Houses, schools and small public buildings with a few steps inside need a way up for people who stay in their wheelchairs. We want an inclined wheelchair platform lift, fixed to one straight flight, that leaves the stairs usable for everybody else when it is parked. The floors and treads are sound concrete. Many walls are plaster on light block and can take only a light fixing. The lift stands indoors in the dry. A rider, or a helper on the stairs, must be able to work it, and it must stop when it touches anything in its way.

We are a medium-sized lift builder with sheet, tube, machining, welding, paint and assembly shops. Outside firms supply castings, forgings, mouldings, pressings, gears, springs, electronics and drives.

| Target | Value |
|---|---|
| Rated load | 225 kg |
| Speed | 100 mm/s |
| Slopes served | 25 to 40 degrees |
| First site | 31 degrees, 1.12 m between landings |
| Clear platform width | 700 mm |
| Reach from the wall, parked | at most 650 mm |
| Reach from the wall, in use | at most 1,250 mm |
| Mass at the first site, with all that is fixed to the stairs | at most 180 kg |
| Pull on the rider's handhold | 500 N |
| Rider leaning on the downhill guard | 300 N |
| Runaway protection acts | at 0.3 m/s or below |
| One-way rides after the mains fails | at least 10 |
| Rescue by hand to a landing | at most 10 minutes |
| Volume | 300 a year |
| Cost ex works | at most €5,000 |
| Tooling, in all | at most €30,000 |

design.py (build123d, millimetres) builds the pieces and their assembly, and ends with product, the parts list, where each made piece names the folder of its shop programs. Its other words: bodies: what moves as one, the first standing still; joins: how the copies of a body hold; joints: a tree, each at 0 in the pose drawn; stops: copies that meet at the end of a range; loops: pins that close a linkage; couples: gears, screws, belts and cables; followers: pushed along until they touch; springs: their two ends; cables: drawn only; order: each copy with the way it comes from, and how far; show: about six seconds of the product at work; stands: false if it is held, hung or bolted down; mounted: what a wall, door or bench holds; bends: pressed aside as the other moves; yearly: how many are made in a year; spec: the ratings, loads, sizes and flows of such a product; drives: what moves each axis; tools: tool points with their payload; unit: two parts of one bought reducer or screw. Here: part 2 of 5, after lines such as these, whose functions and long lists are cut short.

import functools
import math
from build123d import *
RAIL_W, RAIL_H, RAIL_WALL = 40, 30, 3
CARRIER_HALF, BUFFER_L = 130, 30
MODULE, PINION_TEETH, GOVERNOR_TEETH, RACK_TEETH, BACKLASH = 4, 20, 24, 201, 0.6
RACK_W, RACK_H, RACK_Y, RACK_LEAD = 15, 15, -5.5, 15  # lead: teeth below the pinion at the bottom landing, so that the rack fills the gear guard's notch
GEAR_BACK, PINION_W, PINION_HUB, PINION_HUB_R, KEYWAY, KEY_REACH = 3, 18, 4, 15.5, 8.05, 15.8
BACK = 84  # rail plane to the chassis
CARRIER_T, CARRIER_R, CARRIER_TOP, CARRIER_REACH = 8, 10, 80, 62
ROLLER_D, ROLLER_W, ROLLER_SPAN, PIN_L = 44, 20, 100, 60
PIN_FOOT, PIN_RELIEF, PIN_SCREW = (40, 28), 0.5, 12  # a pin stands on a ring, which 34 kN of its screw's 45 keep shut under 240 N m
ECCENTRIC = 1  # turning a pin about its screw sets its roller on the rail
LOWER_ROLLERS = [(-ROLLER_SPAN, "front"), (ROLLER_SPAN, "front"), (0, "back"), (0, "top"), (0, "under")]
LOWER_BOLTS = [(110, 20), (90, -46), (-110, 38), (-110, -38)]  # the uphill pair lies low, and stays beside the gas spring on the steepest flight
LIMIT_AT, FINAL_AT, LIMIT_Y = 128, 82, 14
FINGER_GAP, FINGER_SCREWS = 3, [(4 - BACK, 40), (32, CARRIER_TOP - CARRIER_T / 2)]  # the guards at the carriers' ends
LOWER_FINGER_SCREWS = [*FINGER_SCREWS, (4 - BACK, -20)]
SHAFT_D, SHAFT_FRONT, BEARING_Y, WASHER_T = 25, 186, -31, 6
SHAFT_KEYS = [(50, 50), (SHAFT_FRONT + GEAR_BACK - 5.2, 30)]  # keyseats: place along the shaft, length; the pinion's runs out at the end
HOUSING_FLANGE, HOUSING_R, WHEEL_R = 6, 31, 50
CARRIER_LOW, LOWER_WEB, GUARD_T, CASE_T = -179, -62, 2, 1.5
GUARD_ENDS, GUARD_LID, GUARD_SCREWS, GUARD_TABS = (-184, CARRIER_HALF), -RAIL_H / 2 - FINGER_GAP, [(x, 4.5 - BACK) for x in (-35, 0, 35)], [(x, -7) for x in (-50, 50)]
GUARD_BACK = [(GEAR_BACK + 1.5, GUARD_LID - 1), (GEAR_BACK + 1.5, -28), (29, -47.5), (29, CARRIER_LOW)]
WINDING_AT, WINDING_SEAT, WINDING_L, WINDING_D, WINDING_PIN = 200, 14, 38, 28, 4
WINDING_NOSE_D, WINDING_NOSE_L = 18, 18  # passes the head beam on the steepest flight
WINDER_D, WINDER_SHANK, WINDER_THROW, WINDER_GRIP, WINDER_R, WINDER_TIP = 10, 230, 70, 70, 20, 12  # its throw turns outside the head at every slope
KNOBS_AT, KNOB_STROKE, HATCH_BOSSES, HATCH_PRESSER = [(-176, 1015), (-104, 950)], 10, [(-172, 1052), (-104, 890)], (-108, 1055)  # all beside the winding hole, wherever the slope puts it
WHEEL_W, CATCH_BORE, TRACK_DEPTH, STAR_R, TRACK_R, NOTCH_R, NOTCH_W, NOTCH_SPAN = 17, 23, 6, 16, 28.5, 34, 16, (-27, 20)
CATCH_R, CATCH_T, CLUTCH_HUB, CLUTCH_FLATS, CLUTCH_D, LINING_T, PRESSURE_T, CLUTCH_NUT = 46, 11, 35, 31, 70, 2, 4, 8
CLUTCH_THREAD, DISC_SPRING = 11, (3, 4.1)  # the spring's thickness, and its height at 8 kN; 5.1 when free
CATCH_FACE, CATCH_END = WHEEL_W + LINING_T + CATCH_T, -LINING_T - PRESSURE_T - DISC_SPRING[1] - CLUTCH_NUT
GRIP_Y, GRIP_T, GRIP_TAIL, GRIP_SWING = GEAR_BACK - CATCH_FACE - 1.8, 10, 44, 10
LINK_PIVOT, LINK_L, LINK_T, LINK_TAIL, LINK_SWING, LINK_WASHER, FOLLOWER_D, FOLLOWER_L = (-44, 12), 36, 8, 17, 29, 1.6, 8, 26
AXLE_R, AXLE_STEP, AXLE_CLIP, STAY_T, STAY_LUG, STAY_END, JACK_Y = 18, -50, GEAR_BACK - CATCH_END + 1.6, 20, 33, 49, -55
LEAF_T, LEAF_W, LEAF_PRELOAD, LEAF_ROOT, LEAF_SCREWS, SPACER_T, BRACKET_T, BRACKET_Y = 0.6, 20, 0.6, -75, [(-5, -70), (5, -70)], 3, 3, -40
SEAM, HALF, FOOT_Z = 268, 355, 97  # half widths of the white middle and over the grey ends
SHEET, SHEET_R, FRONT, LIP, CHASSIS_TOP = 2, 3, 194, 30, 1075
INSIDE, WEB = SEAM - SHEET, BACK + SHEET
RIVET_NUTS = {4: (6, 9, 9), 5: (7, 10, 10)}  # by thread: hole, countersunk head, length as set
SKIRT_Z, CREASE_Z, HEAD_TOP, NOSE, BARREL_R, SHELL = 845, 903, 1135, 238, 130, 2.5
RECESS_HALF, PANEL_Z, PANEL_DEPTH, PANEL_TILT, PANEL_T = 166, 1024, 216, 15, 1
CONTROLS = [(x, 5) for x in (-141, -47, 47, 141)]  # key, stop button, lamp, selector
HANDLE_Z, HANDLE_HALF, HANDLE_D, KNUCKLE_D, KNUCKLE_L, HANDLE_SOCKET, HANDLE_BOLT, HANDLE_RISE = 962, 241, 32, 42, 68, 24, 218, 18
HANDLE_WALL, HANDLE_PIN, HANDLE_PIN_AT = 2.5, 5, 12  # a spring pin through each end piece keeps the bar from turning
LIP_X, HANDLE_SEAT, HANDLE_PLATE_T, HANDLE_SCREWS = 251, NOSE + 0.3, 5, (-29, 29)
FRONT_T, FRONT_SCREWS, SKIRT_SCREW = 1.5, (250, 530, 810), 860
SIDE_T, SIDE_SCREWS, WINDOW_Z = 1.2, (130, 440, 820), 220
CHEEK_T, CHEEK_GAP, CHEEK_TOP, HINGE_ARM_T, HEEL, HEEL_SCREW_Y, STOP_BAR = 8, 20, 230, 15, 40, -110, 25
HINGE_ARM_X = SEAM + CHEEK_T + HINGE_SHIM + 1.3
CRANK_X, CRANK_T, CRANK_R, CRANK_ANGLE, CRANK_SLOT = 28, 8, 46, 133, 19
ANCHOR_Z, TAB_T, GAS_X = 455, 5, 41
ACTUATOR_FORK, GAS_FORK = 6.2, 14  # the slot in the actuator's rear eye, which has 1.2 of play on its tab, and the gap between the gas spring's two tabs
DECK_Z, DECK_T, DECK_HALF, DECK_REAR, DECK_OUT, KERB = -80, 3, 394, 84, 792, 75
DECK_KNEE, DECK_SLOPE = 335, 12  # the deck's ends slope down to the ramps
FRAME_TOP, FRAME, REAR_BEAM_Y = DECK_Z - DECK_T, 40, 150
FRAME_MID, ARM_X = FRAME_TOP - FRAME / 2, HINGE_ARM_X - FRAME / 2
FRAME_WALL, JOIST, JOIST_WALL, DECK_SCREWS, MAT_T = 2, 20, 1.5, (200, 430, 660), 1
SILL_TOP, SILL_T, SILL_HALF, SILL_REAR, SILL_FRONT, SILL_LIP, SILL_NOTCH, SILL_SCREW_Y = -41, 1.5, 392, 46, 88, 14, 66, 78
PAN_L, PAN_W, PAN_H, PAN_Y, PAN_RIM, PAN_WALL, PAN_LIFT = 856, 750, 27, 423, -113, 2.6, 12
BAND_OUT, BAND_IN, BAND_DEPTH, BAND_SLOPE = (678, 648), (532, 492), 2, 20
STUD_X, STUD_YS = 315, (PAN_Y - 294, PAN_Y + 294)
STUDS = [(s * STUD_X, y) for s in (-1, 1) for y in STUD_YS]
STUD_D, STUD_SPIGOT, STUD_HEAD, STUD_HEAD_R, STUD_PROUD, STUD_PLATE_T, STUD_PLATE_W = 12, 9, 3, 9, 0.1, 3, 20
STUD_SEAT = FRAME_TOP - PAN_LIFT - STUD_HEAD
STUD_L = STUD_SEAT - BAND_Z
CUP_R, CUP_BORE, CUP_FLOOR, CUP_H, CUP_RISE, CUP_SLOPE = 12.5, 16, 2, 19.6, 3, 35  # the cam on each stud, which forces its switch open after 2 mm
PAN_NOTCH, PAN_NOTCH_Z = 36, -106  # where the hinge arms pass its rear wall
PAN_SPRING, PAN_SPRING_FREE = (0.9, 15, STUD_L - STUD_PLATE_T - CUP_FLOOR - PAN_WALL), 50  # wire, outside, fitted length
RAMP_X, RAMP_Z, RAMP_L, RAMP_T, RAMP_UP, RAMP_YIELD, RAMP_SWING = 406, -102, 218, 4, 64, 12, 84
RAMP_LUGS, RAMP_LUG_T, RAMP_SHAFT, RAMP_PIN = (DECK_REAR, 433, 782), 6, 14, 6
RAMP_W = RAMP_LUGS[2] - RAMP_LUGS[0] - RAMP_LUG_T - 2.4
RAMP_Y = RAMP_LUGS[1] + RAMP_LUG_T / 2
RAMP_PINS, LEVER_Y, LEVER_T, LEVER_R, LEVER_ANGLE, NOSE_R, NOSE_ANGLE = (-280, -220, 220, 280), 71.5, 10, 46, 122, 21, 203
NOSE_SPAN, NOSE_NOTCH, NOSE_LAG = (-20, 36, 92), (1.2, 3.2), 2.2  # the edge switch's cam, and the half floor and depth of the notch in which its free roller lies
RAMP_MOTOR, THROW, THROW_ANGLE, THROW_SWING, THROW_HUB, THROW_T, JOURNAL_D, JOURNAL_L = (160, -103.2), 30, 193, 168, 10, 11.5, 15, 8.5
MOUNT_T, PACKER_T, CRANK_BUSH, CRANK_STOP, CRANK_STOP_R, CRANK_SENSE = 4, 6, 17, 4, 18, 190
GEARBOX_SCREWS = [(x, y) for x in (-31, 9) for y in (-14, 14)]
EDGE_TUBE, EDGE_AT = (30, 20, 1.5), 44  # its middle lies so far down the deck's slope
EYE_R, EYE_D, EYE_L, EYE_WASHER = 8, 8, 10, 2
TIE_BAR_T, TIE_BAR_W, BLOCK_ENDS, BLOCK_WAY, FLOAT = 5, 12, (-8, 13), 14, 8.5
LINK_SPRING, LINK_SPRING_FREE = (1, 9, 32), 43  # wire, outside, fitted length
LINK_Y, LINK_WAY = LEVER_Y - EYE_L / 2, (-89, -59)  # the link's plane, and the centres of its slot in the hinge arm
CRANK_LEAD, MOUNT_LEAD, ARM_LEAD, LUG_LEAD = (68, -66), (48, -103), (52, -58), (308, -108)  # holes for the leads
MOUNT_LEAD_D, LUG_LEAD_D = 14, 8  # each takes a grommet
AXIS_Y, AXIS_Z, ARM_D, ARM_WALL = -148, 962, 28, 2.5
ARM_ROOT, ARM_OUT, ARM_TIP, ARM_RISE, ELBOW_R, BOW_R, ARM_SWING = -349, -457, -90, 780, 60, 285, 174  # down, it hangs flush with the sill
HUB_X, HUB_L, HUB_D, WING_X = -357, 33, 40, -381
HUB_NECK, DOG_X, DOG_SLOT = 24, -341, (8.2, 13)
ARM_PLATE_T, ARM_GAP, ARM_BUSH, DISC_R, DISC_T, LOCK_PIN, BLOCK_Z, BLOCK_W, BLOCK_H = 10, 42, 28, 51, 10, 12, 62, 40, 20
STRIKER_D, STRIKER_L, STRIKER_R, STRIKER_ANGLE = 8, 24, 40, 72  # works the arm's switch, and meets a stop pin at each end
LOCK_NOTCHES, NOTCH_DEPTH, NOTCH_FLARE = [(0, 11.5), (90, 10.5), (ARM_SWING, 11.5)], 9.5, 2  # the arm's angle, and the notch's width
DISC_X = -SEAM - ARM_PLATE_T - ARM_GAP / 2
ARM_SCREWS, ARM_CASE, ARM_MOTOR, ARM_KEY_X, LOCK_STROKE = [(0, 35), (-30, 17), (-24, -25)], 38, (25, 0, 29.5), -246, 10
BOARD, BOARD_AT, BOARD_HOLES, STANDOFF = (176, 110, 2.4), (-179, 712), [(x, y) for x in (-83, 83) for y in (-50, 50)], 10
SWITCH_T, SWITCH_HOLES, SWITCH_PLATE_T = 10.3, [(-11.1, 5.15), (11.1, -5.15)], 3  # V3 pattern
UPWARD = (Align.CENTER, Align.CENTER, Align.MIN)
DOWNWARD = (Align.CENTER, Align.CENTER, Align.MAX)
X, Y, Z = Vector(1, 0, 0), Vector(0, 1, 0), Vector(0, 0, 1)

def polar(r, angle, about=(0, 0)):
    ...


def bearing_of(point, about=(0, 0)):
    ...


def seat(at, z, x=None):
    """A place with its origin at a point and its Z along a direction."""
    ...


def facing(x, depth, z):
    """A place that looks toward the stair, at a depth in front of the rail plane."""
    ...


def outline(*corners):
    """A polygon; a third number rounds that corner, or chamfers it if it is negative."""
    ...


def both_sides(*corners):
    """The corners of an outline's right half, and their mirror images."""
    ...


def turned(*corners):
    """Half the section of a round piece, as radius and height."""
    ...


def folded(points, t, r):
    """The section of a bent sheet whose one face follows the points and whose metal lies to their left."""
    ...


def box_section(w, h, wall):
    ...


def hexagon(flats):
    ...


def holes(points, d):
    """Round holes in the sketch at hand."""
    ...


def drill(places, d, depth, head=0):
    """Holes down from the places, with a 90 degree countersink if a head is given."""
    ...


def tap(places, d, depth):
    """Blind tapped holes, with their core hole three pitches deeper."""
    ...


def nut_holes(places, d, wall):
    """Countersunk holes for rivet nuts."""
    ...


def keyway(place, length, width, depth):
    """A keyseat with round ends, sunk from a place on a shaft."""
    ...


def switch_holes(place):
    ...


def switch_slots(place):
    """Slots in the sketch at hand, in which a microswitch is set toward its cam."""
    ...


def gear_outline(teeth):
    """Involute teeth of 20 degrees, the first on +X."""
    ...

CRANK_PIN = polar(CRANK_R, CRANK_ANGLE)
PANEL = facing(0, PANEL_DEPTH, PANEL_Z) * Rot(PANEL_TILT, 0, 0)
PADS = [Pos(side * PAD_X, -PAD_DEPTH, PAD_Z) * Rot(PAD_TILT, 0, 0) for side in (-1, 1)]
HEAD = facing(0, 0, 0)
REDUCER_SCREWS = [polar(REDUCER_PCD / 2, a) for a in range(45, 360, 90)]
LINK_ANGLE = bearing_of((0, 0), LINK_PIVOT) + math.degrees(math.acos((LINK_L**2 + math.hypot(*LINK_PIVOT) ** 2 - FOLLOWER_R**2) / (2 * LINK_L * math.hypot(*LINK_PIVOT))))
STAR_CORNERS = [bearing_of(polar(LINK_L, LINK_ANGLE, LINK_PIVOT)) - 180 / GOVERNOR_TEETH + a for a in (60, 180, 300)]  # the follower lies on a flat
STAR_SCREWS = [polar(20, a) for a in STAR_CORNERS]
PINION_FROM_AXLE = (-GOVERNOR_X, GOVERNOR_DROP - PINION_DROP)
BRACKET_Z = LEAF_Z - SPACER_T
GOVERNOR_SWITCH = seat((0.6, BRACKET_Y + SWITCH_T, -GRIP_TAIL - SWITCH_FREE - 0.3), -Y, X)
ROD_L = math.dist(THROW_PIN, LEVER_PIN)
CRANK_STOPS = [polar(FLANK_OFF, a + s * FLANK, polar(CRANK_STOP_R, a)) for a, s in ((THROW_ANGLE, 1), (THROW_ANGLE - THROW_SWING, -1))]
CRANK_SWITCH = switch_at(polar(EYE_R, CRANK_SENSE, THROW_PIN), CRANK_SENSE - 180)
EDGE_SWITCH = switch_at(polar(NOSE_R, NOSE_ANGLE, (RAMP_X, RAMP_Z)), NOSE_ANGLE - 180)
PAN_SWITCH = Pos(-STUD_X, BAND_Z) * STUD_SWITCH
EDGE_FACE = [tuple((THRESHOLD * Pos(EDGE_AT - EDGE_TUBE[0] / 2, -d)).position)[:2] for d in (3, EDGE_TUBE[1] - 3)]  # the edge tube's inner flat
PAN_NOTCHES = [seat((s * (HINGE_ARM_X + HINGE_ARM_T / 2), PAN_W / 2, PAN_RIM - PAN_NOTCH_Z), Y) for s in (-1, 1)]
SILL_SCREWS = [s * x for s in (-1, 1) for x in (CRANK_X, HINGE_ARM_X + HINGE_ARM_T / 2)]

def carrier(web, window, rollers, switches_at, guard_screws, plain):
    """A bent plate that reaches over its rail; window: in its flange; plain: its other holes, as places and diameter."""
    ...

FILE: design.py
def make_guard_lid():  # lid and ends of the case, notched for the rack; the overspeed switch's lead passes between the lid and the carrier's end
    (left, right), (_, (y1, z1), (y2, z2), floor) = GUARD_ENDS, GUARD_BACK
    near, far, under, knee = CARRIER_T + HOUSING_FLANGE + 1.5 - BACK, RACK_Y - RACK_W / 2 - 4, GUARD_LID - CASE_T, GUARD_LID - 2 * CASE_T - 1
    notch = -RAIL_H / 2 - RACK_H - FINGER_GAP
    end = outline((far, knee), (far, notch, 2), (y1 + (y2 - y1) * (notch - z1) / (z2 - z1), notch), (y2, z2, 3), (*floor, 2), (1 - BACK, CARRIER_LOW), (1 - BACK, knee - 1), (near, knee - 1), (near, knee))
    with BuildPart() as lid:
        extrude(Plane.XZ.offset(-near) * folded([(left, knee), (left, under), (right, under), (right, knee)], CASE_T, CASE_T), far - near, dir=Y)
        for x in (left - CASE_T, right):
            extrude(Plane.YZ.offset(x) * end, CASE_T, dir=X)
        with Locations((left + 4, 1 - BACK, under)):
            Box(-CARRIER_HALF - 9 - left - 4, near + BACK - 1, CASE_T, align=Align.MIN)
        for x, z in GUARD_TABS:
            extrude(Plane.YZ.offset(x) * folded([(CARRIER_T - BACK, z + 6), (CARRIER_T - BACK, under), (near, under)], CASE_T, CASE_T), 8, both=True)
        drill([facing(x, BACK - CARRIER_T, z) for x, z in GUARD_TABS], 4.5, CASE_T)
    return lid.part


def make_lower_carrier():
    return carrier([(-CARRIER_HALF, LOWER_WEB, 15), (CARRIER_HALF, LOWER_WEB, 15)], outline((-50, -54, 10), (50, -54, 10), (24, -6, 10), (-24, -6, 10)), LOWER_ROLLERS, FINAL_AT, LOWER_FINGER_SCREWS, [(LOWER_BOLTS, 13), ([(0, 0)], 15.97)])


def make_roller():  # two bearings 6002, pressed in
    bore = 31.98 / 2
    with BuildPart() as roller:
        revolve(turned((bore, 0, -0.5), (ROLLER_D / 2, 0, -1), (ROLLER_D / 2, ROLLER_W, -1), (bore, ROLLER_W, -0.5), (bore, ROLLER_W - 9), (14, ROLLER_W - 9), (14, 9), (bore, 9)), Axis.Z)
    return roller.part


def roller_pin_blank():  # seat for bearings 6002, groove DIN 471
    clip, (rim, relief) = PIN_L + ROLLER_W, (d / 2 for d in PIN_FOOT)
    with BuildPart() as blank:
        revolve(turned((0, PIN_RELIEF), (relief, PIN_RELIEF), (relief, 0), (rim, 0, -0.5), (rim, 3), (14, 13), (14, PIN_L - 36), (10, PIN_L - 4), (10, PIN_L), (7.5, PIN_L), (7.5, clip), (7.15, clip), (7.15, clip + 1.1), (7.5, clip + 1.1), (7.5, clip + 4, -0.8), (0, clip + 4)), Axis.Z)
    return blank.part


def make_roller_pin():
    with BuildPart() as pin:
        add(roller_pin_blank())
        tap([Pos(ECCENTRIC, 0, PIN_RELIEF) * Rot(180, 0, 0)], PIN_SCREW, 20)
        drill([seat((14, 0, 34), X)], 6, 28)  # for a tommy bar
    return pin.part


def make_bearing_housing():  # seat for a bearing 6005
    flange, end = CARRIER_T + HOUSING_FLANGE, BACK + BEARING_Y + 12
    with BuildPart() as housing:
        revolve(turned((21, 4, -0.5), (30, 4, -0.5), (30, CARRIER_T), (56, CARRIER_T, -0.5), (56, flange, -0.5), (HOUSING_R, flange, 1), (HOUSING_R, end, -1), (23.49, end, -0.8), (23.49, end - 12), (21, end - 12)), Axis.Z)
        drill([(*p, flange) for p in REDUCER_SCREWS], 9, HOUSING_FLANGE)
    return housing.part


def make_drive_shaft():
    r, collar, end = SHAFT_D / 2, SHAFT_FRONT - BACK - 3, SHAFT_FRONT + GEAR_BACK - 0.5
    with BuildPart() as shaft:
        revolve(turned((0, 0), (r - 0.02, 0, -1), (r - 0.02, collar), (15, collar, -0.5), (15, SHAFT_FRONT + BEARING_Y, -0.5), (r, SHAFT_FRONT + BEARING_Y), (r, end, -0.8), (0, end)), Axis.Z)
        for z, length in SHAFT_KEYS:
            keyway(seat((r, 0, z), X, Z), length, 8, 4)
        tap([Rot(180, 0, 0), Pos(0, 0, end)], 8, 17)
    return shaft.part


def make_pinion():
    with BuildPart() as pinion:
        extrude(gear_outline(PINION_TEETH), PINION_W)
        Cylinder(PINION_HUB_R, PINION_W + PINION_HUB, align=UPWARD)
        with BuildSketch():
            Circle(SHAFT_D / 2 + 0.01)
            Rectangle(KEY_REACH, KEYWAY, align=(Align.MIN, Align.CENTER))
        extrude(amount=PINION_W + PINION_HUB, mode=Mode.SUBTRACT)
    return pinion.part


def make_end_washer():
    with BuildPart() as washer:
        with BuildSketch():
            Circle(18)
        extrude(amount=WASHER_T)
        drill([(0, 0, WASHER_T)], 9, WASHER_T, 18)
    return washer.part


def make_winding_hub():  # on the motor's tail; its slot takes the winding crank's pin
    r, nose, step, bore = WINDING_D / 2, WINDING_NOSE_D / 2, WINDING_L - WINDING_NOSE_L, WINDER_D / 2 + 0.1
    with BuildPart() as hub:
        revolve(turned((7.02, 0, -0.5), (r, 0, -0.5), (r, step, -1), (nose, step, 1), (nose, WINDING_L, -1), (bore, WINDING_L), (bore, WINDING_SEAT + 1), (7.02, WINDING_SEAT + 1)), Axis.Z)
        with Locations((0, 0, WINDING_L)):
            Box(WINDING_D, WINDING_PIN + 0.4, WINDING_L - WINDING_SEAT - WINDER_TIP, align=DOWNWARD, mode=Mode.SUBTRACT)
        drill([seat((r, 0, WINDING_SEAT / 2), X)], 5, r)
    return hub.part


def make_winding_crank():
    with BuildPart() as crank:
        with BuildLine() as path:
            FilletPolyline((0, 0), (WINDER_SHANK, 0), (WINDER_SHANK, WINDER_THROW), (WINDER_SHANK + WINDER_GRIP, WINDER_THROW), radius=WINDER_R)
        with BuildSketch(Plane.YZ):
            Circle(WINDER_D / 2)
        sweep(path=path.line)
        drill([seat((WINDER_TIP, WINDER_D / 2, 0), Y)], WINDING_PIN, WINDER_D)
    return crank.part


def make_governor_axle():
    step, cam, clip = BACK + AXLE_STEP, BACK + GRIP_Y - GRIP_T - 0.2, BACK + AXLE_CLIP
    with BuildPart() as axle:
        revolve(turned((0, 0), (12, 0, -2), (12, CARRIER_T), (AXLE_R, CARRIER_T), (AXLE_R, step, -1), (11.5, step), (11.5, cam), (9.98, cam), (9.98, clip), (9.5, clip), (9.5, clip + 1.3), (9.98, clip + 1.3), (9.98, clip + 4, -0.8), (0, clip + 4)), Axis.Z)
    return axle.part


def make_governor_stay():  # its jack screw, set to touch the bearing housing, props the axle; its lug stops the safety cam
    foot = CARRIER_T - BACK
    with BuildPart() as stay:
        extrude(outline((AXLE_R, foot), (STAY_END, foot), (STAY_END, GRIP_Y, -1), (STAY_LUG, GRIP_Y, -1), (STAY_LUG, AXLE_STEP, 3), (AXLE_R, AXLE_STEP)), STAY_T / 2, both=True)
        tap([seat((STAY_END, JACK_Y, 0), X)], 10, 18)
    return stay.part


def governor_track():
    """The pocket in the catch disc: a ring with a notch over each corner of the star, deep enough that the follower can't rebound out of it."""
    with BuildSketch() as track:
        Circle(TRACK_R)
        for a in STAR_CORNERS:
            SlotArc(Edge.make_circle(NOTCH_R, Plane.XY, *(a + b for b in NOTCH_SPAN)), NOTCH_W)
        fillet([v for v in track.vertices() if abs(Vector(v).length - TRACK_R) < 0.01 and abs(v.Y) > 0.01], 1)
    return track.sketch


def make_governor_star():  # lifts the follower into each notch; a wearing part, of acetal so that it runs quietly
    with BuildPart() as star:
        with BuildSketch():
            add(outline(*[(*polar(2 * STAR_R, a), 4) for a in STAR_CORNERS]))
            holes([(0, 0)], CATCH_BORE + 0.4)
        extrude(amount=TRACK_DEPTH)
        drill([(*p, TRACK_DEPTH) for p in STAR_SCREWS], 4.5, TRACK_DEPTH, 9)
    return star.part


def make_governor_wheel():
    with BuildPart() as wheel:
        extrude(gear_outline(GOVERNOR_TEETH), WHEEL_W)
        drill([(0, 0, WHEEL_W)], CLUTCH_HUB + 0.1, WHEEL_W)
    return wheel.part


def catch_blank():  # its hub ends in a thread M35 x 1.5 for a locknut KM7
    bore, hub, back = CATCH_BORE / 2, CLUTCH_HUB / 2, CATCH_FACE - CATCH_T
    with BuildPart() as blank:
        revolve(turned((bore, CATCH_END, -0.5), (hub, CATCH_END, -1), (hub, back), (CATCH_R, back, -0.5), (CATCH_R, CATCH_FACE, -0.5), (bore, CATCH_FACE)), Axis.Z)
    return blank.part


def make_catch_disc():
    with BuildPart() as disc:
        add(catch_blank())
        extrude(Plane.XY.offset(CATCH_FACE) * governor_track(), -TRACK_DEPTH, mode=Mode.SUBTRACT)
        with Locations(*[(0, s * (CLUTCH_FLATS / 2 + 2), CATCH_END) for s in (-1, 1)]):  # flats for the pressure ring
            Box(CLUTCH_HUB, 4, -CATCH_END - 1, align=UPWARD, mode=Mode.SUBTRACT)
        drill([(*p, CATCH_FACE) for p in STAR_SCREWS], 4, CATCH_T)
    return disc.part


def make_pressure_ring():
    with BuildPart() as disc:
        Cylinder(CLUTCH_D / 2 + 1, PRESSURE_T, align=UPWARD)
        with BuildSketch():
            Circle(CLUTCH_HUB / 2 + 0.15)
            Rectangle(CLUTCH_D, CLUTCH_FLATS + 0.3, mode=Mode.INTERSECT)
        extrude(amount=PRESSURE_T, mode=Mode.SUBTRACT)
    return disc.part


def make_safety_cam():  # dragged round by the follower, which bears on its slot's flank, it works the switch with its tail and fetches up on the stay's lug
    with BuildPart() as cam:
        with BuildSketch():
            add(outline((-20, -GRIP_TAIL, 3), (20, -GRIP_TAIL, 3), (62, -40, 6), (62, 37, 4), (22, 43, 10), (-24, 48, 10), (-58, 12, 12)))
            SlotArc(Edge.make_circle(LINK_L, Plane((*LINK_PIVOT, 0)), LINK_ANGLE - 1, LINK_ANGLE + LINK_SWING + 1), FOLLOWER_D + 0.3, mode=Mode.SUBTRACT)
            with Locations(*[Rot(0, 0, bearing_of(PINION_FROM_AXLE) + s * GRIP_SWING) * Pos(STAY_LUG - 4, 0) for s in (-1, 0, 1)]):
                RectangleRounded(40, STAY_T, 2, align=(Align.MIN, Align.CENTER), mode=Mode.SUBTRACT)
            holes([(0, 0)], 20.2)
            holes([LINK_PIVOT], 5)
        extrude(amount=GRIP_T)
    return cam.part


def make_governor_link():  # its tail is the counterweight that sets the tripping speed
    with BuildPart() as link:
        with BuildSketch():
            SlotCenterPoint(((LINK_L - LINK_TAIL) / 2, 0), (LINK_L, 0), 15)
            with Locations((-LINK_TAIL, 0)):
                Circle(12)
            holes([(0, 0)], 6.2)
            holes([(LINK_L, 0)], FOLLOWER_D - 0.03)
        extrude(amount=LINK_T)
    return link.part


def make_governor_bracket():
    with BuildPart() as bracket:
        extrude(Plane.YZ * folded([(BRACKET_Y, BRACKET_Z - 30), (BRACKET_Y, BRACKET_Z), (CARRIER_T - BACK, BRACKET_Z)], BRACKET_T, BRACKET_T), 20, both=True)
        drill([(*p, BRACKET_Z) for p in LEAF_SCREWS], 3, BRACKET_T)
        drill([GOVERNOR_SWITCH * Pos(*p, SWITCH_T + BRACKET_T) for p in SWITCH_HOLES], 5, BRACKET_T)  # wide, so that the switch can be set
    return bracket.part


def strip(end, t):
    root, half = LEAF_ROOT, LEAF_W / 2
    with BuildPart() as piece:
        with BuildSketch():
            add(outline((-half, root, 2), (half, root, 2), (half, end, 2), (-half, end, 2)))
            holes(LEAF_SCREWS, 3.4)
        extrude(amount=t)
    return piece.part


def make_centring_leaf():
    return strip(GRIP_Y, LEAF_T)


def make_leaf_spacer():  # shimmed to set the leaf's preload
    return strip(LEAF_ROOT + 10, SPACER_T)


# ---------------------------------------------------------------- Platform


def cranked_foot(end):
    """The corners that hinge arms and fold cranks share: under the deck to an end, and up under the sill."""
    low, front, top = FRAME_TOP - FRAME, SILL_FRONT - SILL_T - 0.5, SILL_TOP - SILL_T
    return [(66, low, 4), (end, low), (end, FRAME_TOP), (front, FRAME_TOP, 5), (front, top, 2), (SILL_NOTCH, top)]


def sill_thread(t):
    tap([seat((SILL_SCREW_Y, SILL_TOP - SILL_T, t / 2), Y)], 4, 9)


def make_hinge_arm():  # the ramp's link passes through its slot
    with BuildPart() as arm:
        with BuildSketch():
            add(outline((-56, HEEL, 5), (-56, 14, 8), (-16, -20, 30), (30, -108, 15), (56, -108, 4), *cranked_foot(REAR_BEAM_Y + FRAME), (-8, HEEL, 15)))
            holes([(0, 0)], 18)
            holes([ARM_LEAD], 8)
            with Locations((LINK_Y, sum(LINK_WAY) / 2)):
                SlotCenterToCenter(LINK_WAY[1] - LINK_WAY[0], TIE_BAR_T + 2, rotation=90, mode=Mode.SUBTRACT)
        extrude(amount=HINGE_ARM_T)
        sill_thread(HINGE_ARM_T)
    return arm.part


def make_fold_crank():
    with BuildPart() as crank:
        with BuildSketch():
            add(outline(polar(14, 225, CRANK_PIN), (46, -98, 4), (58, -98, 4), *cranked_foot(REAR_BEAM_Y), polar(14, 45, CRANK_PIN)))
            with Locations(CRANK_PIN):
                Circle(14)
            holes([CRANK_PIN], 10.2)
            holes([CRANK_LEAD], 18)
        extrude(amount=CRANK_T)
        sill_thread(CRANK_T)
    return crank.part


def make_crank_boss():
    with BuildPart() as boss:
        revolve(turned((5.1, 0), (10, 0), (10, 11, -0.5), (5.1, 11)), Axis.Z)
    return boss.part


def clevis(d, grip, groove, head_d, head_t):
    """A headed pin with a DIN 471 groove."""
    r = d / 2 - 0.03
    with BuildPart() as pin:
        revolve(turned((0, -head_t), (head_d / 2, -head_t, -0.5), (head_d / 2, 0), (r, 0), (r, grip), (groove / 2, grip), (groove / 2, grip + 1.1), (r, grip + 1.1), (r, grip + 4, -0.8), (0, grip + 4)), Axis.Z)
    return pin.part


HINGE_GRIP = 2 * CHEEK_T + CHEEK_GAP + SHEET + 0.3
CRANK_HEAD, ANCHOR_HEAD = -CRANK_X - CRANK_T / 2, -14
CRANK_GRIP, ANCHOR_GRIP = GAS_X + 6.3 - CRANK_HEAD, GAS_X + GAS_FORK / 2 + TAB_T + 0.3 - ANCHOR_HEAD


def make_hinge_pin():
    return clevis(16, HINGE_GRIP, 15.2, 22, 3)


def make_crank_pin():  # its long head works the folded and the open switch
    return clevis(10, CRANK_GRIP, 9.6, 16, 12)


def make_anchor_pin():
    return clevis(10, ANCHOR_GRIP, 9.6, 16, 3)


def make_rear_beam():
    with BuildPart() as beam:
        extrude(box_section(FRAME, FRAME, FRAME_WALL), ARM_X - FRAME / 2, both=True)
    return beam.part


def make_main_arm():
    with BuildPart() as arm:
        extrude(Plane.XZ.offset(-RAMP_LUGS[2]) * box_section(FRAME, FRAME, FRAME_WALL), RAMP_LUGS[2] - DECK_REAR - MOUNT_T)
        nut_holes([(0, y, FRAME / 2) for y in DECK_SCREWS], 4, FRAME_WALL)
    return arm.part


def make_front_beam():
    with BuildPart() as beam:
        extrude(box_section(JOIST, FRAME, JOIST_WALL), ARM_X - FRAME / 2, both=True)
    return beam.part


def make_joist():
    with BuildPart() as joist:
        extrude(box_section(JOIST, FRAME, JOIST_WALL), RAMP_LUGS[2] - JOIST - REAR_BEAM_Y - FRAME)
    return joist.part


def make_edge_tube():  # backs the deck's sloping end under a wheel
    with BuildPart() as tube:
        extrude(box_section(*EDGE_TUBE), RAMP_LUGS[1] - RAMP_LUGS[0] - RAMP_LUG_T)
    return tube.part


def ramp_lug(root, rise, *more):
    """A plate from the frame out to the ramp's shaft; rise: of its top edge through a notch in the deck; more: its other holes."""
    low, edge = FRAME_TOP - FRAME + 1, RAMP_X - 6
    top = [(edge, FRAME_TOP - (edge - DECK_KNEE) * math.tan(math.radians(DECK_SLOPE))), (DECK_KNEE + 10 * rise, FRAME_TOP + rise), (root, FRAME_TOP + rise)]
    with BuildPart() as lug:
        with BuildSketch():
            add(outline((root, low), (edge - 6, low, 8), (RAMP_X, RAMP_Z - 10), *top))
            with Locations((RAMP_X, RAMP_Z)):
                Circle(12)
            holes([(RAMP_X, RAMP_Z)], RAMP_SHAFT + 2)
            for points, d in more:
                holes(points, d)
        extrude(amount=RAMP_LUG_T)
    return lug.part


def make_rear_lug():  # carries the ramp's edge switch
    return ramp_lug(HINGE_ARM_X + HINGE_ARM_T, DECK_T, (switch_holes(EDGE_SWITCH), 3), ([LUG_LEAD], LUG_LEAD_D))


def make_middle_lug():
    return ramp_lug(HINGE_ARM_X, 0, ([LUG_LEAD], LUG_LEAD_D))


def make_front_lug():  # closes the main arm's end
    return ramp_lug(HINGE_ARM_X - FRAME, 0)

def motor_mount(face):
    """The strip from a fold crank to a hinge arm, for a ramp's gearmotor; face: the side on which the screws are sunk."""
    inner, low = CRANK_X + CRANK_T / 2, FRAME_TOP - FRAME
    with BuildPart() as mount:
        with BuildSketch():
            add(outline((inner, low), (HINGE_ARM_X, low), (HINGE_ARM_X, FRAME_TOP), (inner, FRAME_TOP)))
            holes([RAMP_MOTOR], CRANK_BUSH)
            holes([MOUNT_LEAD], MOUNT_LEAD_D)
            holes(switch_holes(CRANK_SWITCH), 3)
            with Locations(RAMP_MOTOR):
                holes(CRANK_STOPS, CRANK_STOP)
        extrude(amount=MOUNT_T)
        drill([seat((RAMP_MOTOR[0] + x, RAMP_MOTOR[1] + y, MOUNT_T * (face > 0)), face * Z) for x, y in GEARBOX_SCREWS], 4.5, MOUNT_T, 9)
    return mount.part


def make_lower_motor_mount():
    return motor_mount(1)


def make_upper_motor_mount():
    return motor_mount(-1)


def make_mount_packer():  # lengthens the seats of the crank's bush and stop pins
    with BuildPart() as packer:
        with BuildSketch():
            add(outline((-42, -19.7, 2), (27, -19.7, 2), (27, 19.7, 2), (-42, 19.7, 2)))
            holes([(0, 0)], CRANK_BUSH)
            holes(GEARBOX_SCREWS, 4.5)
            holes(CRANK_STOPS, CRANK_STOP)
        extrude(amount=PACKER_T)
    return packer.part


def make_deck():
    r, square = 3 * DECK_T, DECK_KNEE - 4
    end = FRAME_TOP - (DECK_HALF - DECK_KNEE) * math.tan(math.radians(DECK_SLOPE))
    with BuildPart() as deck:
        extrude(Plane.YZ * folded([(DECK_REAR, FRAME_TOP), (DECK_OUT, FRAME_TOP), (DECK_OUT, DECK_Z + KERB)], DECK_T, r), square, both=True)
        extrude(Plane.XZ.offset(-DECK_OUT) * outline((-DECK_HALF, DECK_Z + r + 3, 3), (DECK_HALF, DECK_Z + r + 3, 3), (DECK_HALF, DECK_Z + KERB), (-DECK_HALF, DECK_Z + KERB)), DECK_T, dir=-Y)
        fillet(deck.edges().filter_by(Axis.Y).group_by(Axis.Z)[-1], 15)
        extrude(Plane.XZ.offset(-SILL_FRONT - 4) * folded([(-DECK_HALF, end), (-DECK_KNEE, FRAME_TOP), (DECK_KNEE, FRAME_TOP), (DECK_HALF, end)], DECK_T, r), DECK_OUT - r - SILL_FRONT - 9, dir=Y)
        with BuildSketch(Plane.XY.offset(FRAME_TOP)):  # notches for the cranks, and for the hinge arms with the rear lugs
            with Locations((-CRANK_X, DECK_REAR), (CRANK_X, DECK_REAR)):
                Rectangle(CRANK_T + 4, 2 * (SILL_FRONT + 4 - DECK_REAR))
            for s in (-1, 1):
                add(outline((s * (HINGE_ARM_X - 2), 0), (s * DECK_KNEE, 0), (s * DECK_KNEE, SILL_FRONT + 4), (s * (HINGE_ARM_X - 2), SILL_FRONT + 4)))
        extrude(amount=DECK_T, dir=Z, mode=Mode.SUBTRACT)
        drill([(s * ARM_X, y, DECK_Z) for s in (-1, 1) for y in DECK_SCREWS], 4.5, DECK_T, 9)
    return deck.part


def mat(length):
    with BuildPart() as sheet:
        with BuildSketch():
            RectangleRounded(length, RAMP_W - 10, 12)
        extrude(amount=MAT_T)
    return sheet.part


def make_deck_mat():
    return mat(2 * DECK_KNEE - 10)


def make_ramp_mat():
    return mat(RAMP_L - 30)


def make_sill():
    with BuildPart() as sill:
        extrude(Plane.YZ * folded([(SILL_FRONT, DECK_Z + 2.5), (SILL_FRONT, SILL_TOP), (SILL_REAR, SILL_TOP), (SILL_REAR, SILL_TOP - SILL_LIP)], SILL_T, SILL_T), SILL_HALF, both=True)
        with BuildSketch(Plane.XY.offset(SILL_TOP)):
            for x, width in ((CRANK_X, CRANK_SLOT), (HINGE_ARM_X + HINGE_ARM_T / 2, HINGE_ARM_T + 6)):
                with Locations((-x, SILL_REAR), (x, SILL_REAR)):
                    RectangleRounded(width, 2 * (SILL_NOTCH + 1 - SILL_REAR), 3)
        extrude(amount=-SILL_LIP, mode=Mode.SUBTRACT)
        drill([(x, SILL_SCREW_Y, SILL_TOP) for x in SILL_SCREWS], 4.5, SILL_T)
    return sill.part


def make_ramp():
    r = RAMP_SHAFT / 2 + 0.1
    out = r + RAMP_T
    with BuildPart() as ramp:
        with BuildSketch():  # the edge is curled round the shaft
            Circle(out)
            Circle(r, mode=Mode.SUBTRACT)
            Rectangle(out, out, align=Align.MIN, mode=Mode.SUBTRACT)
            with Locations((0, r)):
                Rectangle(RAMP_L, RAMP_T, align=Align.MIN)
        extrude(amount=RAMP_W / 2, both=True)
        fillet(ramp.edges().filter_by(Axis.Y).group_by(Axis.X)[-1], 8)
        Box(32, 32, RAMP_LUG_T + 3, mode=Mode.SUBTRACT)  # for the middle lug
        drill([seat((0, out, z), Y) for z in RAMP_PINS], RAMP_PIN, 2 * out)
    return ramp.part


def make_ramp_shaft():
    start, end, r = LEVER_Y - RAMP_Y - 2, RAMP_LUGS[2] + RAMP_LUG_T - RAMP_Y, RAMP_SHAFT / 2
    with BuildPart() as shaft:
        with Locations((0, 0, start)):
            Cylinder(r, end - start, align=UPWARD)
        drill([seat((0, r, z), Y) for z in (*RAMP_PINS, LEVER_Y + LEVER_T / 2 - RAMP_Y)], RAMP_PIN, RAMP_SHAFT)
    return shaft.part


def lever(hub, throw, eye):
    """A hub and an eye, joined by their tangents."""
    lean = math.degrees(math.acos((hub - EYE_R) / throw))
    with BuildSketch() as sketch:
        Circle(hub)
        with Locations((throw, 0)):
            Circle(EYE_R)
        Polygon(polar(hub, -lean), polar(EYE_R, -lean, (throw, 0)), polar(EYE_R, lean, (throw, 0)), polar(hub, lean), align=None)
        holes([(throw, 0)], eye)
    return sketch.sketch


def make_ramp_lever():  # its cam forces the edge switch open when the raised ramp is pushed in by 7 degrees, and when it is lowered
    pin, nose, hub, (floor, depth) = Vector(polar(1, RAMP_UP - 90 - LEVER_ANGLE)), NOSE_ANGLE - LEVER_ANGLE, RAMP_SHAFT, NOSE_NOTCH
    with BuildPart() as arm:
        with BuildSketch():
            Circle(NOSE_R)
            Polygon((0, 0), *(polar(2 * NOSE_R, nose + a) for a in NOSE_SPAN), align=None, mode=Mode.INTERSECT)
            add(outline(*both_sides((floor, NOSE_R - depth), (floor + depth, NOSE_R))), rotation=nose - NOSE_LAG - 90, mode=Mode.SUBTRACT)
            add(lever(hub, LEVER_R, EYE_D + 0.1))
        extrude(amount=LEVER_T)
        drill([(0, 0, LEVER_T)], RAMP_SHAFT + 0.02, LEVER_T)
        drill([seat(pin * hub + Z * LEVER_T / 2, pin)], RAMP_PIN, 2 * hub + 16)
    return arm.part


def make_ramp_crank():  # its own journal takes the link's pull off the gearmotor
    with BuildPart() as crank:
        extrude(lever(THROW_HUB, THROW, 6), THROW_T)
        Cylinder(JOURNAL_D / 2 - 0.02, JOURNAL_L, align=DOWNWARD)
        drill([(0, 0, THROW_T)], 8.02, THROW_T + JOURNAL_L)
        drill([seat((-THROW_HUB, 0, THROW_T / 2), -X)], 4, THROW_HUB)
    return crank.part


def make_ramp_link():  # it pulls solidly on the block in its window, and pushes through the spring on its tongue
    tail, spring_end, wide = BLOCK_ENDS[0], BLOCK_ENDS[1] + LINK_SPRING[2], BLOCK_WAY / 2 + 5
    side = [(tail - 6, wide, 3), (spring_end + 3, wide, 10), (spring_end + 18, TIE_BAR_W / 2, 10), (ROD_L, TIE_BAR_W / 2)]
    window = [(tail, BLOCK_WAY / 2), (BLOCK_ENDS[1] + FLOAT, BLOCK_WAY / 2), (BLOCK_ENDS[1] + FLOAT, 5), (spring_end, 5), (spring_end, 2.25), (spring_end - 20, 2.25, 1.5)]
    both = lambda half: [*((x, -y, *r) for x, y, *r in half), *half[::-1]]
    with BuildPart() as link:
        with BuildSketch():
            add(outline(*both(side)))
            with Locations((ROD_L, 0)):
                Circle(EYE_R + 1)
            add(outline(*both(window)), mode=Mode.SUBTRACT)
            holes([(ROD_L, 0)], EYE_D + 0.1)
        extrude(amount=TIE_BAR_T / 2, both=True)
    return link.part


def make_link_block():
    half = BLOCK_WAY / 2 - 0.2
    with BuildPart() as block:
        with BuildSketch():
            add(outline((BLOCK_ENDS[0], -half, 1), (BLOCK_ENDS[1], -half), (BLOCK_ENDS[1], half), (BLOCK_ENDS[0], half, 1)))
            holes([(0, 0)], EYE_D + 0.1)
        extrude(amount=TIE_BAR_T / 2, both=True)
    return block.part


@functools.cache
def pan_body(inset):
    """The underpan as a solid, or the room inside it."""
    slant = inset * math.tan(math.radians(BAND_SLOPE / 2))
    with BuildPart() as body:
        with BuildSketch(Plane.XY.offset(-10)):
            RectangleRounded(PAN_L + 1 - 2 * inset, PAN_W + 1 - 2 * inset, 22 - inset)
        extrude(amount=PAN_H + 10 - inset, taper=3)
        fillet(body.faces().sort_by(Axis.Z)[-1].edges(), 17 - inset)
        floor = Plane.XY.offset(PAN_H - BAND_DEPTH - inset)
        with BuildSketch(floor):  # the sunk band round the middle field
            RectangleRounded(BAND_OUT[0] + 2 * slant, BAND_OUT[1] + 2 * slant, 14 + slant)
        extrude(amount=BAND_DEPTH + 1, taper=BAND_SLOPE - 90, mode=Mode.SUBTRACT)
        with BuildSketch(floor):
            RectangleRounded(BAND_IN[0] - 2 * slant, BAND_IN[1] - 2 * slant, 16 - slant)
        extrude(amount=BAND_DEPTH, taper=90 - BAND_SLOPE)
        for z, radius in ((PAN_H, 9 - inset), (PAN_H - BAND_DEPTH, 6 + inset)):
            fillet([e for e in body.edges().filter_by_position(Axis.Z, z - inset - 0.01, z - inset + 0.01) if abs(e.center().X) < BAND_OUT[0] / 2 + 12 and abs(e.center().Y) < BAND_OUT[1] / 2 + 12], radius)
    return body.part


def make_underpan():
    with BuildPart() as pan:
        add(pan_body(0))
        add(pan_body(PAN_WALL), mode=Mode.SUBTRACT)
        split(bisect_by=Plane.XY)
        drill([(x, y - PAN_Y, PAN_H) for x, y in STUDS], STUD_SPIGOT + 0.5, PAN_H)
        drill(PAN_NOTCHES, PAN_NOTCH, 12)
    return pan.part


def make_pan_stud():  # its spigot passes cam and pan, so that the screw clamps metal
    spigot, r, shoulder = STUD_SPIGOT / 2, STUD_D / 2, PAN_WALL + CUP_FLOOR
    with BuildPart() as stud:
        revolve(turned((0, -STUD_PROUD), (spigot, -STUD_PROUD, -0.3), (spigot, shoulder), (r, shoulder), (r, STUD_L), (STUD_HEAD_R, STUD_L), (STUD_HEAD_R, STUD_L + STUD_HEAD, -0.5), (0, STUD_L + STUD_HEAD)), Axis.Z)
        tap([Pos(0, 0, -STUD_PROUD) * Rot(180, 0, 0)], 6, 13)
    return stud.part


def make_pan_cam():  # its cone drives the switch's roller out, and its side holds it there for the rest of the stroke
    hole, bore, cone = STUD_SPIGOT / 2 + 0.1, CUP_BORE / 2, CUP_RISE / math.tan(math.radians(CUP_SLOPE))
    with BuildPart() as cam:
        revolve(turned((hole, 0), (CUP_R, 0, -0.5), (CUP_R, CUP_H - cone), (CUP_R - CUP_RISE, CUP_H), (bore, CUP_H), (bore, CUP_FLOOR), (hole, CUP_FLOOR)), Axis.Z)
    return cam.part


def make_stud_plate():  # reaches past the switch to the edge tube
    (x1, z1), (x2, z2) = EDGE_FACE
    reach, half = x1 + (x2 - x1) * (STUD_SEAT - STUD_PLATE_T - z1) / (z2 - z1) - STUD_X, STUD_PLATE_W / 2
    with BuildPart() as plate:
        with BuildSketch():
            add(outline((-12, -half, 4), (12, -half, 4), (12, half - 2, 2), (reach, half - 2), (reach, STUD_PLATE_W - 2), (-12, STUD_PLATE_W - 2, 12)))
            holes([(0, 0)], STUD_D + 0.6)
        extrude(amount=-STUD_PLATE_T)
    return plate.part


def make_pan_switch_plate():
    low, top, near = FRAME_TOP - FRAME + 4, FRAME_TOP - 3.5, -STUD_X - CUP_R - 2.5
    with BuildPart() as plate:
        with BuildSketch():
            add(outline(*[(-x, z) for x, z in EDGE_FACE], (near - 26, low, 3), (near, low, 3), (near, top, 3), (near - 14, top)))
            switch_slots(PAN_SWITCH)
        extrude(amount=-SWITCH_PLATE_T)
    return plate.part


def make_pan_spring():
    return ring(PAN_SPRING[1] - 2 * PAN_SPRING[0], *PAN_SPRING[1:])


def make_link_spring():
    return ring(LINK_SPRING[1] - 2 * LINK_SPRING[0], *LINK_SPRING[1:])


# ---------------------------------------------------------------- Barrier arm


def make_barrier_arm():
    with BuildPart() as arm:
        with BuildLine() as path:
            FilletPolyline((ARM_ROOT, 0), (ARM_OUT, 0), (ARM_OUT, ARM_RISE), (ARM_TIP, ARM_RISE), radius=[ELBOW_R, BOW_R])
        with BuildSketch(Plane.YZ.offset(ARM_ROOT)):
            Circle(ARM_D / 2)
            Circle(ARM_D / 2 - ARM_WALL, mode=Mode.SUBTRACT)
        sweep(path=path.line)
        drill([seat((WING_X, ARM_D / 2, 0), Y)], 8.5, ARM_D / 2)
    return arm.part


def make_arm_hub():  # welded on the tube; the slot in its neck takes the shaft's dog pin
    bore, r, floor = ARM_D / 2 + 0.1, HUB_D / 2, HUB_X - ARM_ROOT
    with BuildPart() as hub:
        revolve(turned((12.55, -HUB_NECK, -0.5), (r, -HUB_NECK, -0.5), (r, 0), (33, 0), (33, 2), (r, 11), (r, HUB_L, -1), (bore, HUB_L, -0.5), (bore, floor), (12.55, floor)), Axis.Z)
        with Locations((0, 0, -HUB_NECK)):
            Box(HUB_D, *DOG_SLOT, align=UPWARD, mode=Mode.SUBTRACT)
        drill([seat((0, r, HUB_X - WING_X), Y)], 8.5, r)
    return hub.part


def make_arm_shaft():  # key DIN 6885
    start, end, spigot = WING_X - 14, ARM_CASE - INSIDE - 1, ARM_D / 2 - ARM_WALL - 0.15
    with BuildPart() as shaft:
        revolve(turned((0, start), (spigot, start, -1), (spigot, ARM_ROOT + 1), (12.48, ARM_ROOT + 1), (12.48, -SEAM, -0.5), (6.98, -SEAM), (6.98, end, -0.8), (0, end)), Axis.Z)
        keyway(seat((0, 7, ARM_KEY_X), Y, Z), 25, 5, 3)
        drill([seat((0, 13, WING_X), Y)], 8, 26)  # tapped
        drill([seat((13, 0, x), X) for x in (DOG_X, DISC_X + LOCK_PIN)], 8, 26)
    return shaft.part


def make_lock_hub():
    half = ARM_GAP / 2 - 1.7
    with BuildPart() as hub:
        revolve(turned((12.5, -half, -0.5), (20, -half, -0.5), (20, half, -0.5), (12.5, half, -0.5)), Axis.Z)
        drill([seat((20, 0, LOCK_PIN), X)], 8, 40)
    return hub.part


def make_lock_disc():  # notches for the arm up, level and down, with flared mouths that the bolt finds
    with BuildPart() as disc:
        with BuildSketch():
            Circle(DISC_R)
            Polygon((0, 0), *(polar(2 * DISC_R, a) for a in (-68, -10, 52)), align=None, mode=Mode.SUBTRACT)  # the bolt never rides here
            Circle(28)
            holes([(0, 0)], 40.2)
            for swing, width in LOCK_NOTCHES:
                notch = both_sides((width / 2 + NOTCH_FLARE + 1, -DISC_R - 0.5), (width / 2, NOTCH_FLARE + 0.5 - DISC_R), (width / 2, NOTCH_DEPTH - DISC_R, 1))
                add(outline(*notch), rotation=-swing, mode=Mode.SUBTRACT)
            holes([polar(STRIKER_R, STRIKER_ANGLE)], STRIKER_D - 0.03)
        extrude(amount=DISC_T)
    return disc.part


# ---------------------------------------------------------------- Covers


def barrel(back, front, nose, top, radius, inset, recessed=False):
    """The head's side profile, as depth and height; recessed: with the panel's slope and the hand room cut in."""
    low = SKIRT_Z - 15
    with BuildSketch() as profile:
        add(outline((back, low), (front, low), (front, CREASE_Z - 24, 6), (nose, CREASE_Z, 6), (nose, top - 14, radius), (back, top, 8)))
        if recessed:
            lean = math.tan(math.radians(PANEL_TILT))
            knee = PANEL_Z - (PANEL_DEPTH - front) / lean
            add(outline((front, low), (front, knee, 60), (PANEL_DEPTH + 100 * lean, PANEL_Z + 100), (2 * nose, PANEL_Z + 100), (2 * nose, low)), mode=Mode.SUBTRACT)
        if inset:
            offset(amount=-inset, kind=Kind.INTERSECTION)
    return profile.sketch


@functools.cache
def head_body(inset):
    """The white head as a solid, or the room inside it; it runs on past the lines where it is trimmed."""
    sizes, side = (BACK - 15, FRONT + SHELL, NOSE, HEAD_TOP, BARREL_R, inset), Plane((0, 0, 0), x_dir=Z, z_dir=-X)
    with BuildPart() as shoulder:
        extrude(side * barrel(*sizes), -(SEAM + 15))
        wall = Plane((RECESS_HALF + inset / math.cos(math.radians(25)), 0, FRONT + 10), z_dir=Vector(polar(1, 25)).X * X - Vector(polar(1, 25)).Y * Z)
        split(bisect_by=wall)
    with BuildPart() as pad:
        with BuildSketch(Plane(HEAD.inverse() * PADS[1]).offset(-inset)):
            with Locations((20, 18)):
                RectangleRounded(112 - 1.6 * inset, 114 - 1.6 * inset, 14 - 0.8 * inset)
        extrude(amount=-32, taper=-12)
        fillet(pad.faces().sort_by(Axis.Y)[-1].edges(), 5 - inset)
        split(bisect_by=Plane.YZ.offset(SEAM + 10), keep=Keep.BOTTOM)
    with BuildPart() as body:
        extrude(side * barrel(*sizes, recessed=True), SEAM + 15, both=True)
        for half in (shoulder.part, pad.part):
            add(half)
            add(half.mirror(Plane.YZ))
    return body.part


def make_head_cover():
    with BuildPart() as head:
        add(head_body(0))
        add(head_body(SHELL), mode=Mode.SUBTRACT)
        with Locations((0, SKIRT_Z, BACK)):
            Box(2 * SEAM, 400, 300, align=(Align.CENTER, Align.MIN, Align.MIN), mode=Mode.INTERSECT)
        for places, d in HEAD_HOLES:
            drill([p * Pos(0, 0, 2) for p in places], d, SHELL + 4)
    return head.part


HEAD_HOLES = [
    ([HEAD.inverse() * p for p in (*PADS, *(PANEL * Pos(*p) for p in CONTROLS))], 22.5),
    ([Pos(s * HANDLE_BOLT, HANDLE_Z, NOSE) for s in (-1, 1)], 17),
    ([Pos(s * LIP_X, SKIRT_SCREW, FRONT + SHELL) for s in (-1, 1)], 5.5),
]


@functools.cache
def cap_body(inset, hand=1):
    """A grey end cap as a solid, or the room inside it."""
    with BuildPart() as body:
        root = Plane.XY.offset(-10) * barrel(BACK - 0.5, FRONT + 3, NOSE - 1, HEAD_TOP - 3, BARREL_R - 2, inset)
        end = Plane.XY.offset(HALF - SEAM - inset) * barrel(BACK + 4.5, FRONT - 2, NOSE - 11, HEAD_TOP - 16, BARREL_R - 12, inset)
        loft([root, end], ruled=True)
        fillet(body.faces().sort_by(Axis.Z)[-1].edges(), 5 - inset)
        if hand < 0:
            mirror(about=Plane.YZ, mode=Mode.REPLACE)
    return body.part


def cap(hand):
    with BuildPart() as shell:
        add(cap_body(0, hand))
        add(cap_body(SHELL, hand), mode=Mode.SUBTRACT)
        with Locations((0, SKIRT_Z, 1)):
            Box(600, 400, 300, align=(Align.CENTER, Align.MIN, Align.MIN), mode=Mode.INTERSECT)
        if hand > 0:
            drill([(-AXIS_Y, AXIS_Z, HALF - SEAM)], HUB_D + 2, SHELL)
        else:
            drill([(*p, HALF - SEAM) for p in HATCH_BOSSES], 5.5, SHELL)
    return shell.part


def make_arm_cap():
    return cap(1)


def make_plain_cap():  # the rescue hatch: it comes off from the stair side by two screws
    return cap(-1)


def make_cap_boss():
    with BuildPart() as boss:
        Cylinder(8, HALF - SHELL - SEAM, align=UPWARD)
        tap([Rot(180, 0, 0)], 5, 16)
    return boss.part


def make_hatch_boss():
    return ring(6, 16, HALF - SHELL - SEAM)


def make_front_cover():
    with BuildPart() as cover:
        with BuildSketch():
            add(outline((-SEAM, FOOT_Z, 2), (SEAM, FOOT_Z, 2), (SEAM, SKIRT_Z - 1, 2), (-SEAM, SKIRT_Z - 1, 2)))
            with Locations(*[(s * CRANK_X, FOOT_Z) for s in (-1, 1)]):
                SlotOverall(2 * (WINDOW_Z - FOOT_Z), CRANK_SLOT, rotation=90, mode=Mode.SUBTRACT)
            holes([(s * LIP_X, z) for s in (-1, 1) for z in FRONT_SCREWS], 5.5)
        extrude(amount=FRONT_T)
    return cover.part


def side_cover(hand):
    with BuildPart() as cover:
        section = [(SEAM + 1, -FRONT - SHELL), (HALF, 2 - FRONT), (HALF, SIDE_T - BACK), (LIP_X - 10, SIDE_T - BACK)]
        extrude(Plane.XY.offset(FOOT_Z) * folded(section, SIDE_T, 3), SKIRT_Z - 1 - FOOT_Z)
        with BuildSketch(Plane(seat((HALF, 2 - FRONT, 0), Vector(4.5, SEAM + 1 - HALF, 0), Vector(HALF - SEAM - 1, 4.5, 0)))):  # the hinge's window
            with Locations((-10, FOOT_Z)):
                RectangleRounded(100, 2 * (WINDOW_Z - FOOT_Z), 4, align=(Align.MAX, Align.CENTER))
        extrude(amount=5, both=True, mode=Mode.SUBTRACT)
        drill([seat((LIP_X, SIDE_T - BACK, z), Y) for z in SIDE_SCREWS], 5.5, SIDE_T)
        if hand < 0:
            mirror(about=Plane.YZ, mode=Mode.REPLACE)
    return cover.part


def make_upper_side_cover():
    return side_cover(1)


def make_lower_side_cover():
    return side_cover(-1)


def make_control_panel():  # holes 22.3 with their key notch, to IEC 60947-5-1
    with BuildPart() as panel:
        with BuildSketch():
            add(outline((-RECESS_HALF + 6, -33, 4), (RECESS_HALF - 6, -33, 4), (RECESS_HALF + 2, 32, 4), (-RECESS_HALF - 2, 32, 4)))
            holes(CONTROLS, 22.3)
            with Locations(*CONTROLS):
                Rectangle(3.2, 13, align=(Align.CENTER, Align.MIN), mode=Mode.SUBTRACT)
        extrude(amount=PANEL_T)
    return panel.part


def make_handle_bar():
    with BuildPart() as bar:
        with BuildSketch():
            Circle(HANDLE_D / 2)
            holes([(0, 0)], HANDLE_D - 2 * HANDLE_WALL)
        extrude(amount=HANDLE_HALF - KNUCKLE_L + HANDLE_SOCKET, both=True)
        drill([seat((0, HANDLE_D / 2, s * (HANDLE_HALF - KNUCKLE_L + HANDLE_PIN_AT)), Y) for s in (-1, 1)], HANDLE_PIN, HANDLE_D)
    return bar.part


def make_handle_end():
    bolt, r = HANDLE_BOLT - HANDLE_HALF + KNUCKLE_L, KNUCKLE_D / 2
    with BuildPart() as end:
        revolve(turned((0, HANDLE_SOCKET), (HANDLE_D / 2 + 0.1, HANDLE_SOCKET), (HANDLE_D / 2 + 0.1, 0, -0.5), (r, 0, -1.5), (r, KNUCKLE_L, 14), (0, KNUCKLE_L)), Axis.Z)
        split(bisect_by=Plane.YZ.offset(-HANDLE_RISE))
        drill([seat((r, 0, bolt), X)], 9, KNUCKLE_D)
        drill([seat((r, 0, bolt), X)], 15, 14)
        drill([seat((0, r, HANDLE_PIN_AT), Y)], HANDLE_PIN, KNUCKLE_D)
    return end.part


def make_handle_plate():
    with BuildPart() as plate:
        with BuildSketch():
            add(outline((-17, -18, 8), (22, -38, 8), (LIP_X - HANDLE_BOLT + 11, -38, 4), (LIP_X - HANDLE_BOLT + 11, 38, 4), (22, 38, 8), (-17, 18, 8)))
            holes([(LIP_X - HANDLE_BOLT, z) for z in HANDLE_SCREWS], 5.5)
        extrude(amount=HANDLE_PLATE_T)
    return plate.part


def make_handle_post():  # its spigot passes the cover, so that the handle stands on steel
    shoulder, length = NOSE - SHELL - FRONT - HANDLE_PLATE_T, HANDLE_SEAT - FRONT - HANDLE_PLATE_T
    with BuildPart() as pillar:
        revolve(turned((0, 0), (11, 0), (11, shoulder), (8, shoulder), (8, length, -0.5), (0, length)), Axis.Z)
        tap([(0, 0, length)], 8, 18)
    return pillar.part


def make_control_board():
    with BuildPart() as board:
        with BuildSketch():
            Rectangle(*BOARD[:2])
            holes(BOARD_HOLES, 3.2)
        extrude(amount=BOARD[2])
    return board.part


# ---------------------------------------------------------------- Standard parts


def ring(bore, outside, height):
    with BuildPart() as piece:
        with BuildSketch():
            Circle(outside / 2)
            holes([(0, 0)], bore)
        extrude(amount=height)
    return piece.part


def screw(d, length, head, key):
    """A screw from the corners of its head's section, with a hexagon socket."""
    top = max(c[1] for c in head)
    with BuildPart() as piece:
        revolve(turned((0, -length), (d / 2, -length, -0.1 * d), *head, (0, top)), Axis.Z)
        with BuildSketch(Plane.XY.offset(top)):
            RegularPolygon(key / 2, 6, major_radius=False)
        extrude(amount=-0.33 * d, mode=Mode.SUBTRACT)
    return piece.part


def make_cap_screw(d, length):  # ISO 4762
    r, key = {4: (3.5, 3), 5: (4.25, 4), 6: (5, 5), 8: (6.5, 6)}[d]
    return screw(d, length, [(d / 2, 0), (r, 0), (r, d, -0.1 * d)], key)


def make_button_screw(d, length):  # ISO 7380
    r, key = {3: (2.85, 2), 4: (3.8, 2.5), 5: (4.75, 3), 6: (5.25, 4)}[d]
    return screw(d, length, [(d / 2, 0), (r, 0), (r, 0.1 * d), (0.75 * r, 0.4 * d), (0.45 * d, 0.55 * d)], key)


def make_sunk_screw(d, length):  # ISO 10642
    return screw(d, length, [(d / 2, -0.62 * d), (1.12 * d, 0)], 0.6 * d)


def make_set_screw(d, length):  # ISO 4026
    return screw(d, length, [(d / 2, 0)], d / 2)


def make_hex_bolt(d, length):  # ISO 4017
    flats, height = {10: (16, 6.4), 12: (18, 7.5)}[d]
    with BuildPart() as bolt:
        extrude(hexagon(flats), height)
        Cylinder(d / 2, length, align=DOWNWARD)
    return bolt.part


def make_nut(d, flats, height, collar=0):  # ISO 4032, ISO 4035, and ISO 7040 with its collar
    with BuildPart() as nut:
        extrude(hexagon(flats), height)
        Cylinder(0.45 * flats, height + collar, align=UPWARD)
        drill([(0, 0, height + collar)], d, height + collar)
    return nut.part


def make_dowel(d, length):  # ISO 2338, and hardened ISO 8734
    with BuildPart() as pin:
        Cylinder(d / 2, length, align=UPWARD)
        chamfer(pin.edges().filter_by(GeomType.CIRCLE), 0.1 * d)
    return pin.part


def make_spring_pin(d, length):  # ISO 8752
    with BuildPart() as pin:
        revolve(turned((0.3 * d, -length / 2), (d / 2, -length / 2, -0.1 * d), (d / 2, length / 2, -0.1 * d), (0.3 * d, length / 2)), Axis.Z)
        Box(d, 0.1 * d, length, align=(Align.MIN, Align.CENTER, Align.CENTER), mode=Mode.SUBTRACT)
    return pin.part


def make_key(length, width, height):  # DIN 6885 A
    with BuildPart() as key:
        with BuildSketch():
            SlotOverall(length, width)
        extrude(amount=height)
    return key.part


def make_pinion_key():  # DIN 6885 AB, with one square end
    with BuildPart() as key:
        add(make_key(SHAFT_KEYS[1][1], 8, 7))
        split(bisect_by=Plane.YZ.offset(20 - SHAFT_KEYS[1][1] / 2), keep=Keep.BOTTOM)
    return key.part


def make_rivet_nut(d):  # the collar that it forms behind the sheet is left off
    hole, head, length = RIVET_NUTS[d]
    with BuildPart() as nut:
        revolve(turned((d / 2, -length), (hole / 2, -length, -0.4), (hole / 2, (hole - head) / 2), (head / 2, 0), (d / 2 + 0.3, 0), (d / 2 + 0.3, d - length), (d / 2, d - length)), Axis.Z)
    return nut.part


def make_link_screw():  # ISO 7379, 6 x 10
    return screw(5, 9.5, [(2.5, -2.4), (1.93, -2.4), (1.93, 0), (3, 0), (3, 10), (5, 10), (5, 14.5, -0.4)], 3)


def make_eye_screw():  # ISO 7379, 8 x 10
    return screw(6, 11, [(3, -2.5), (2.29, -2.5), (2.29, 0), (EYE_D / 2, 0), (EYE_D / 2, EYE_L), (6.5, EYE_L), (6.5, EYE_L + 5.5, -0.5)], 4)


def make_release_pin():  # with its button pressed it pulls out by hand, and the ramp can be let down
    r, head, tip = EYE_D / 2 - 0.02, EYE_L - EYE_WASHER, -LEVER_T - 4
    with BuildPart() as pin:
        revolve(turned((0, tip), (r, tip, -0.6), (r, head), (7, head), (7, head + 2), (4.5, head + 4), (4.5, head + 8), (7, head + 10), (7, head + 12), (3, head + 12), (3, head + 14), (0, head + 14)), Axis.Z)
        with Locations(*[(0, s * 3, -LEVER_T - 1.4) for s in (-1, 1)]):
            Sphere(1.5)
    return pin.part


def make_disc_spring():  # EN 16983, as fitted
    (t, height), r = DISC_SPRING, CLUTCH_HUB / 2 + 0.25
    with BuildPart() as spring:
        revolve(turned((r, 0), (CLUTCH_D / 2, height - t), (CLUTCH_D / 2, height), (r, t)), Axis.Z)
    return spring.part
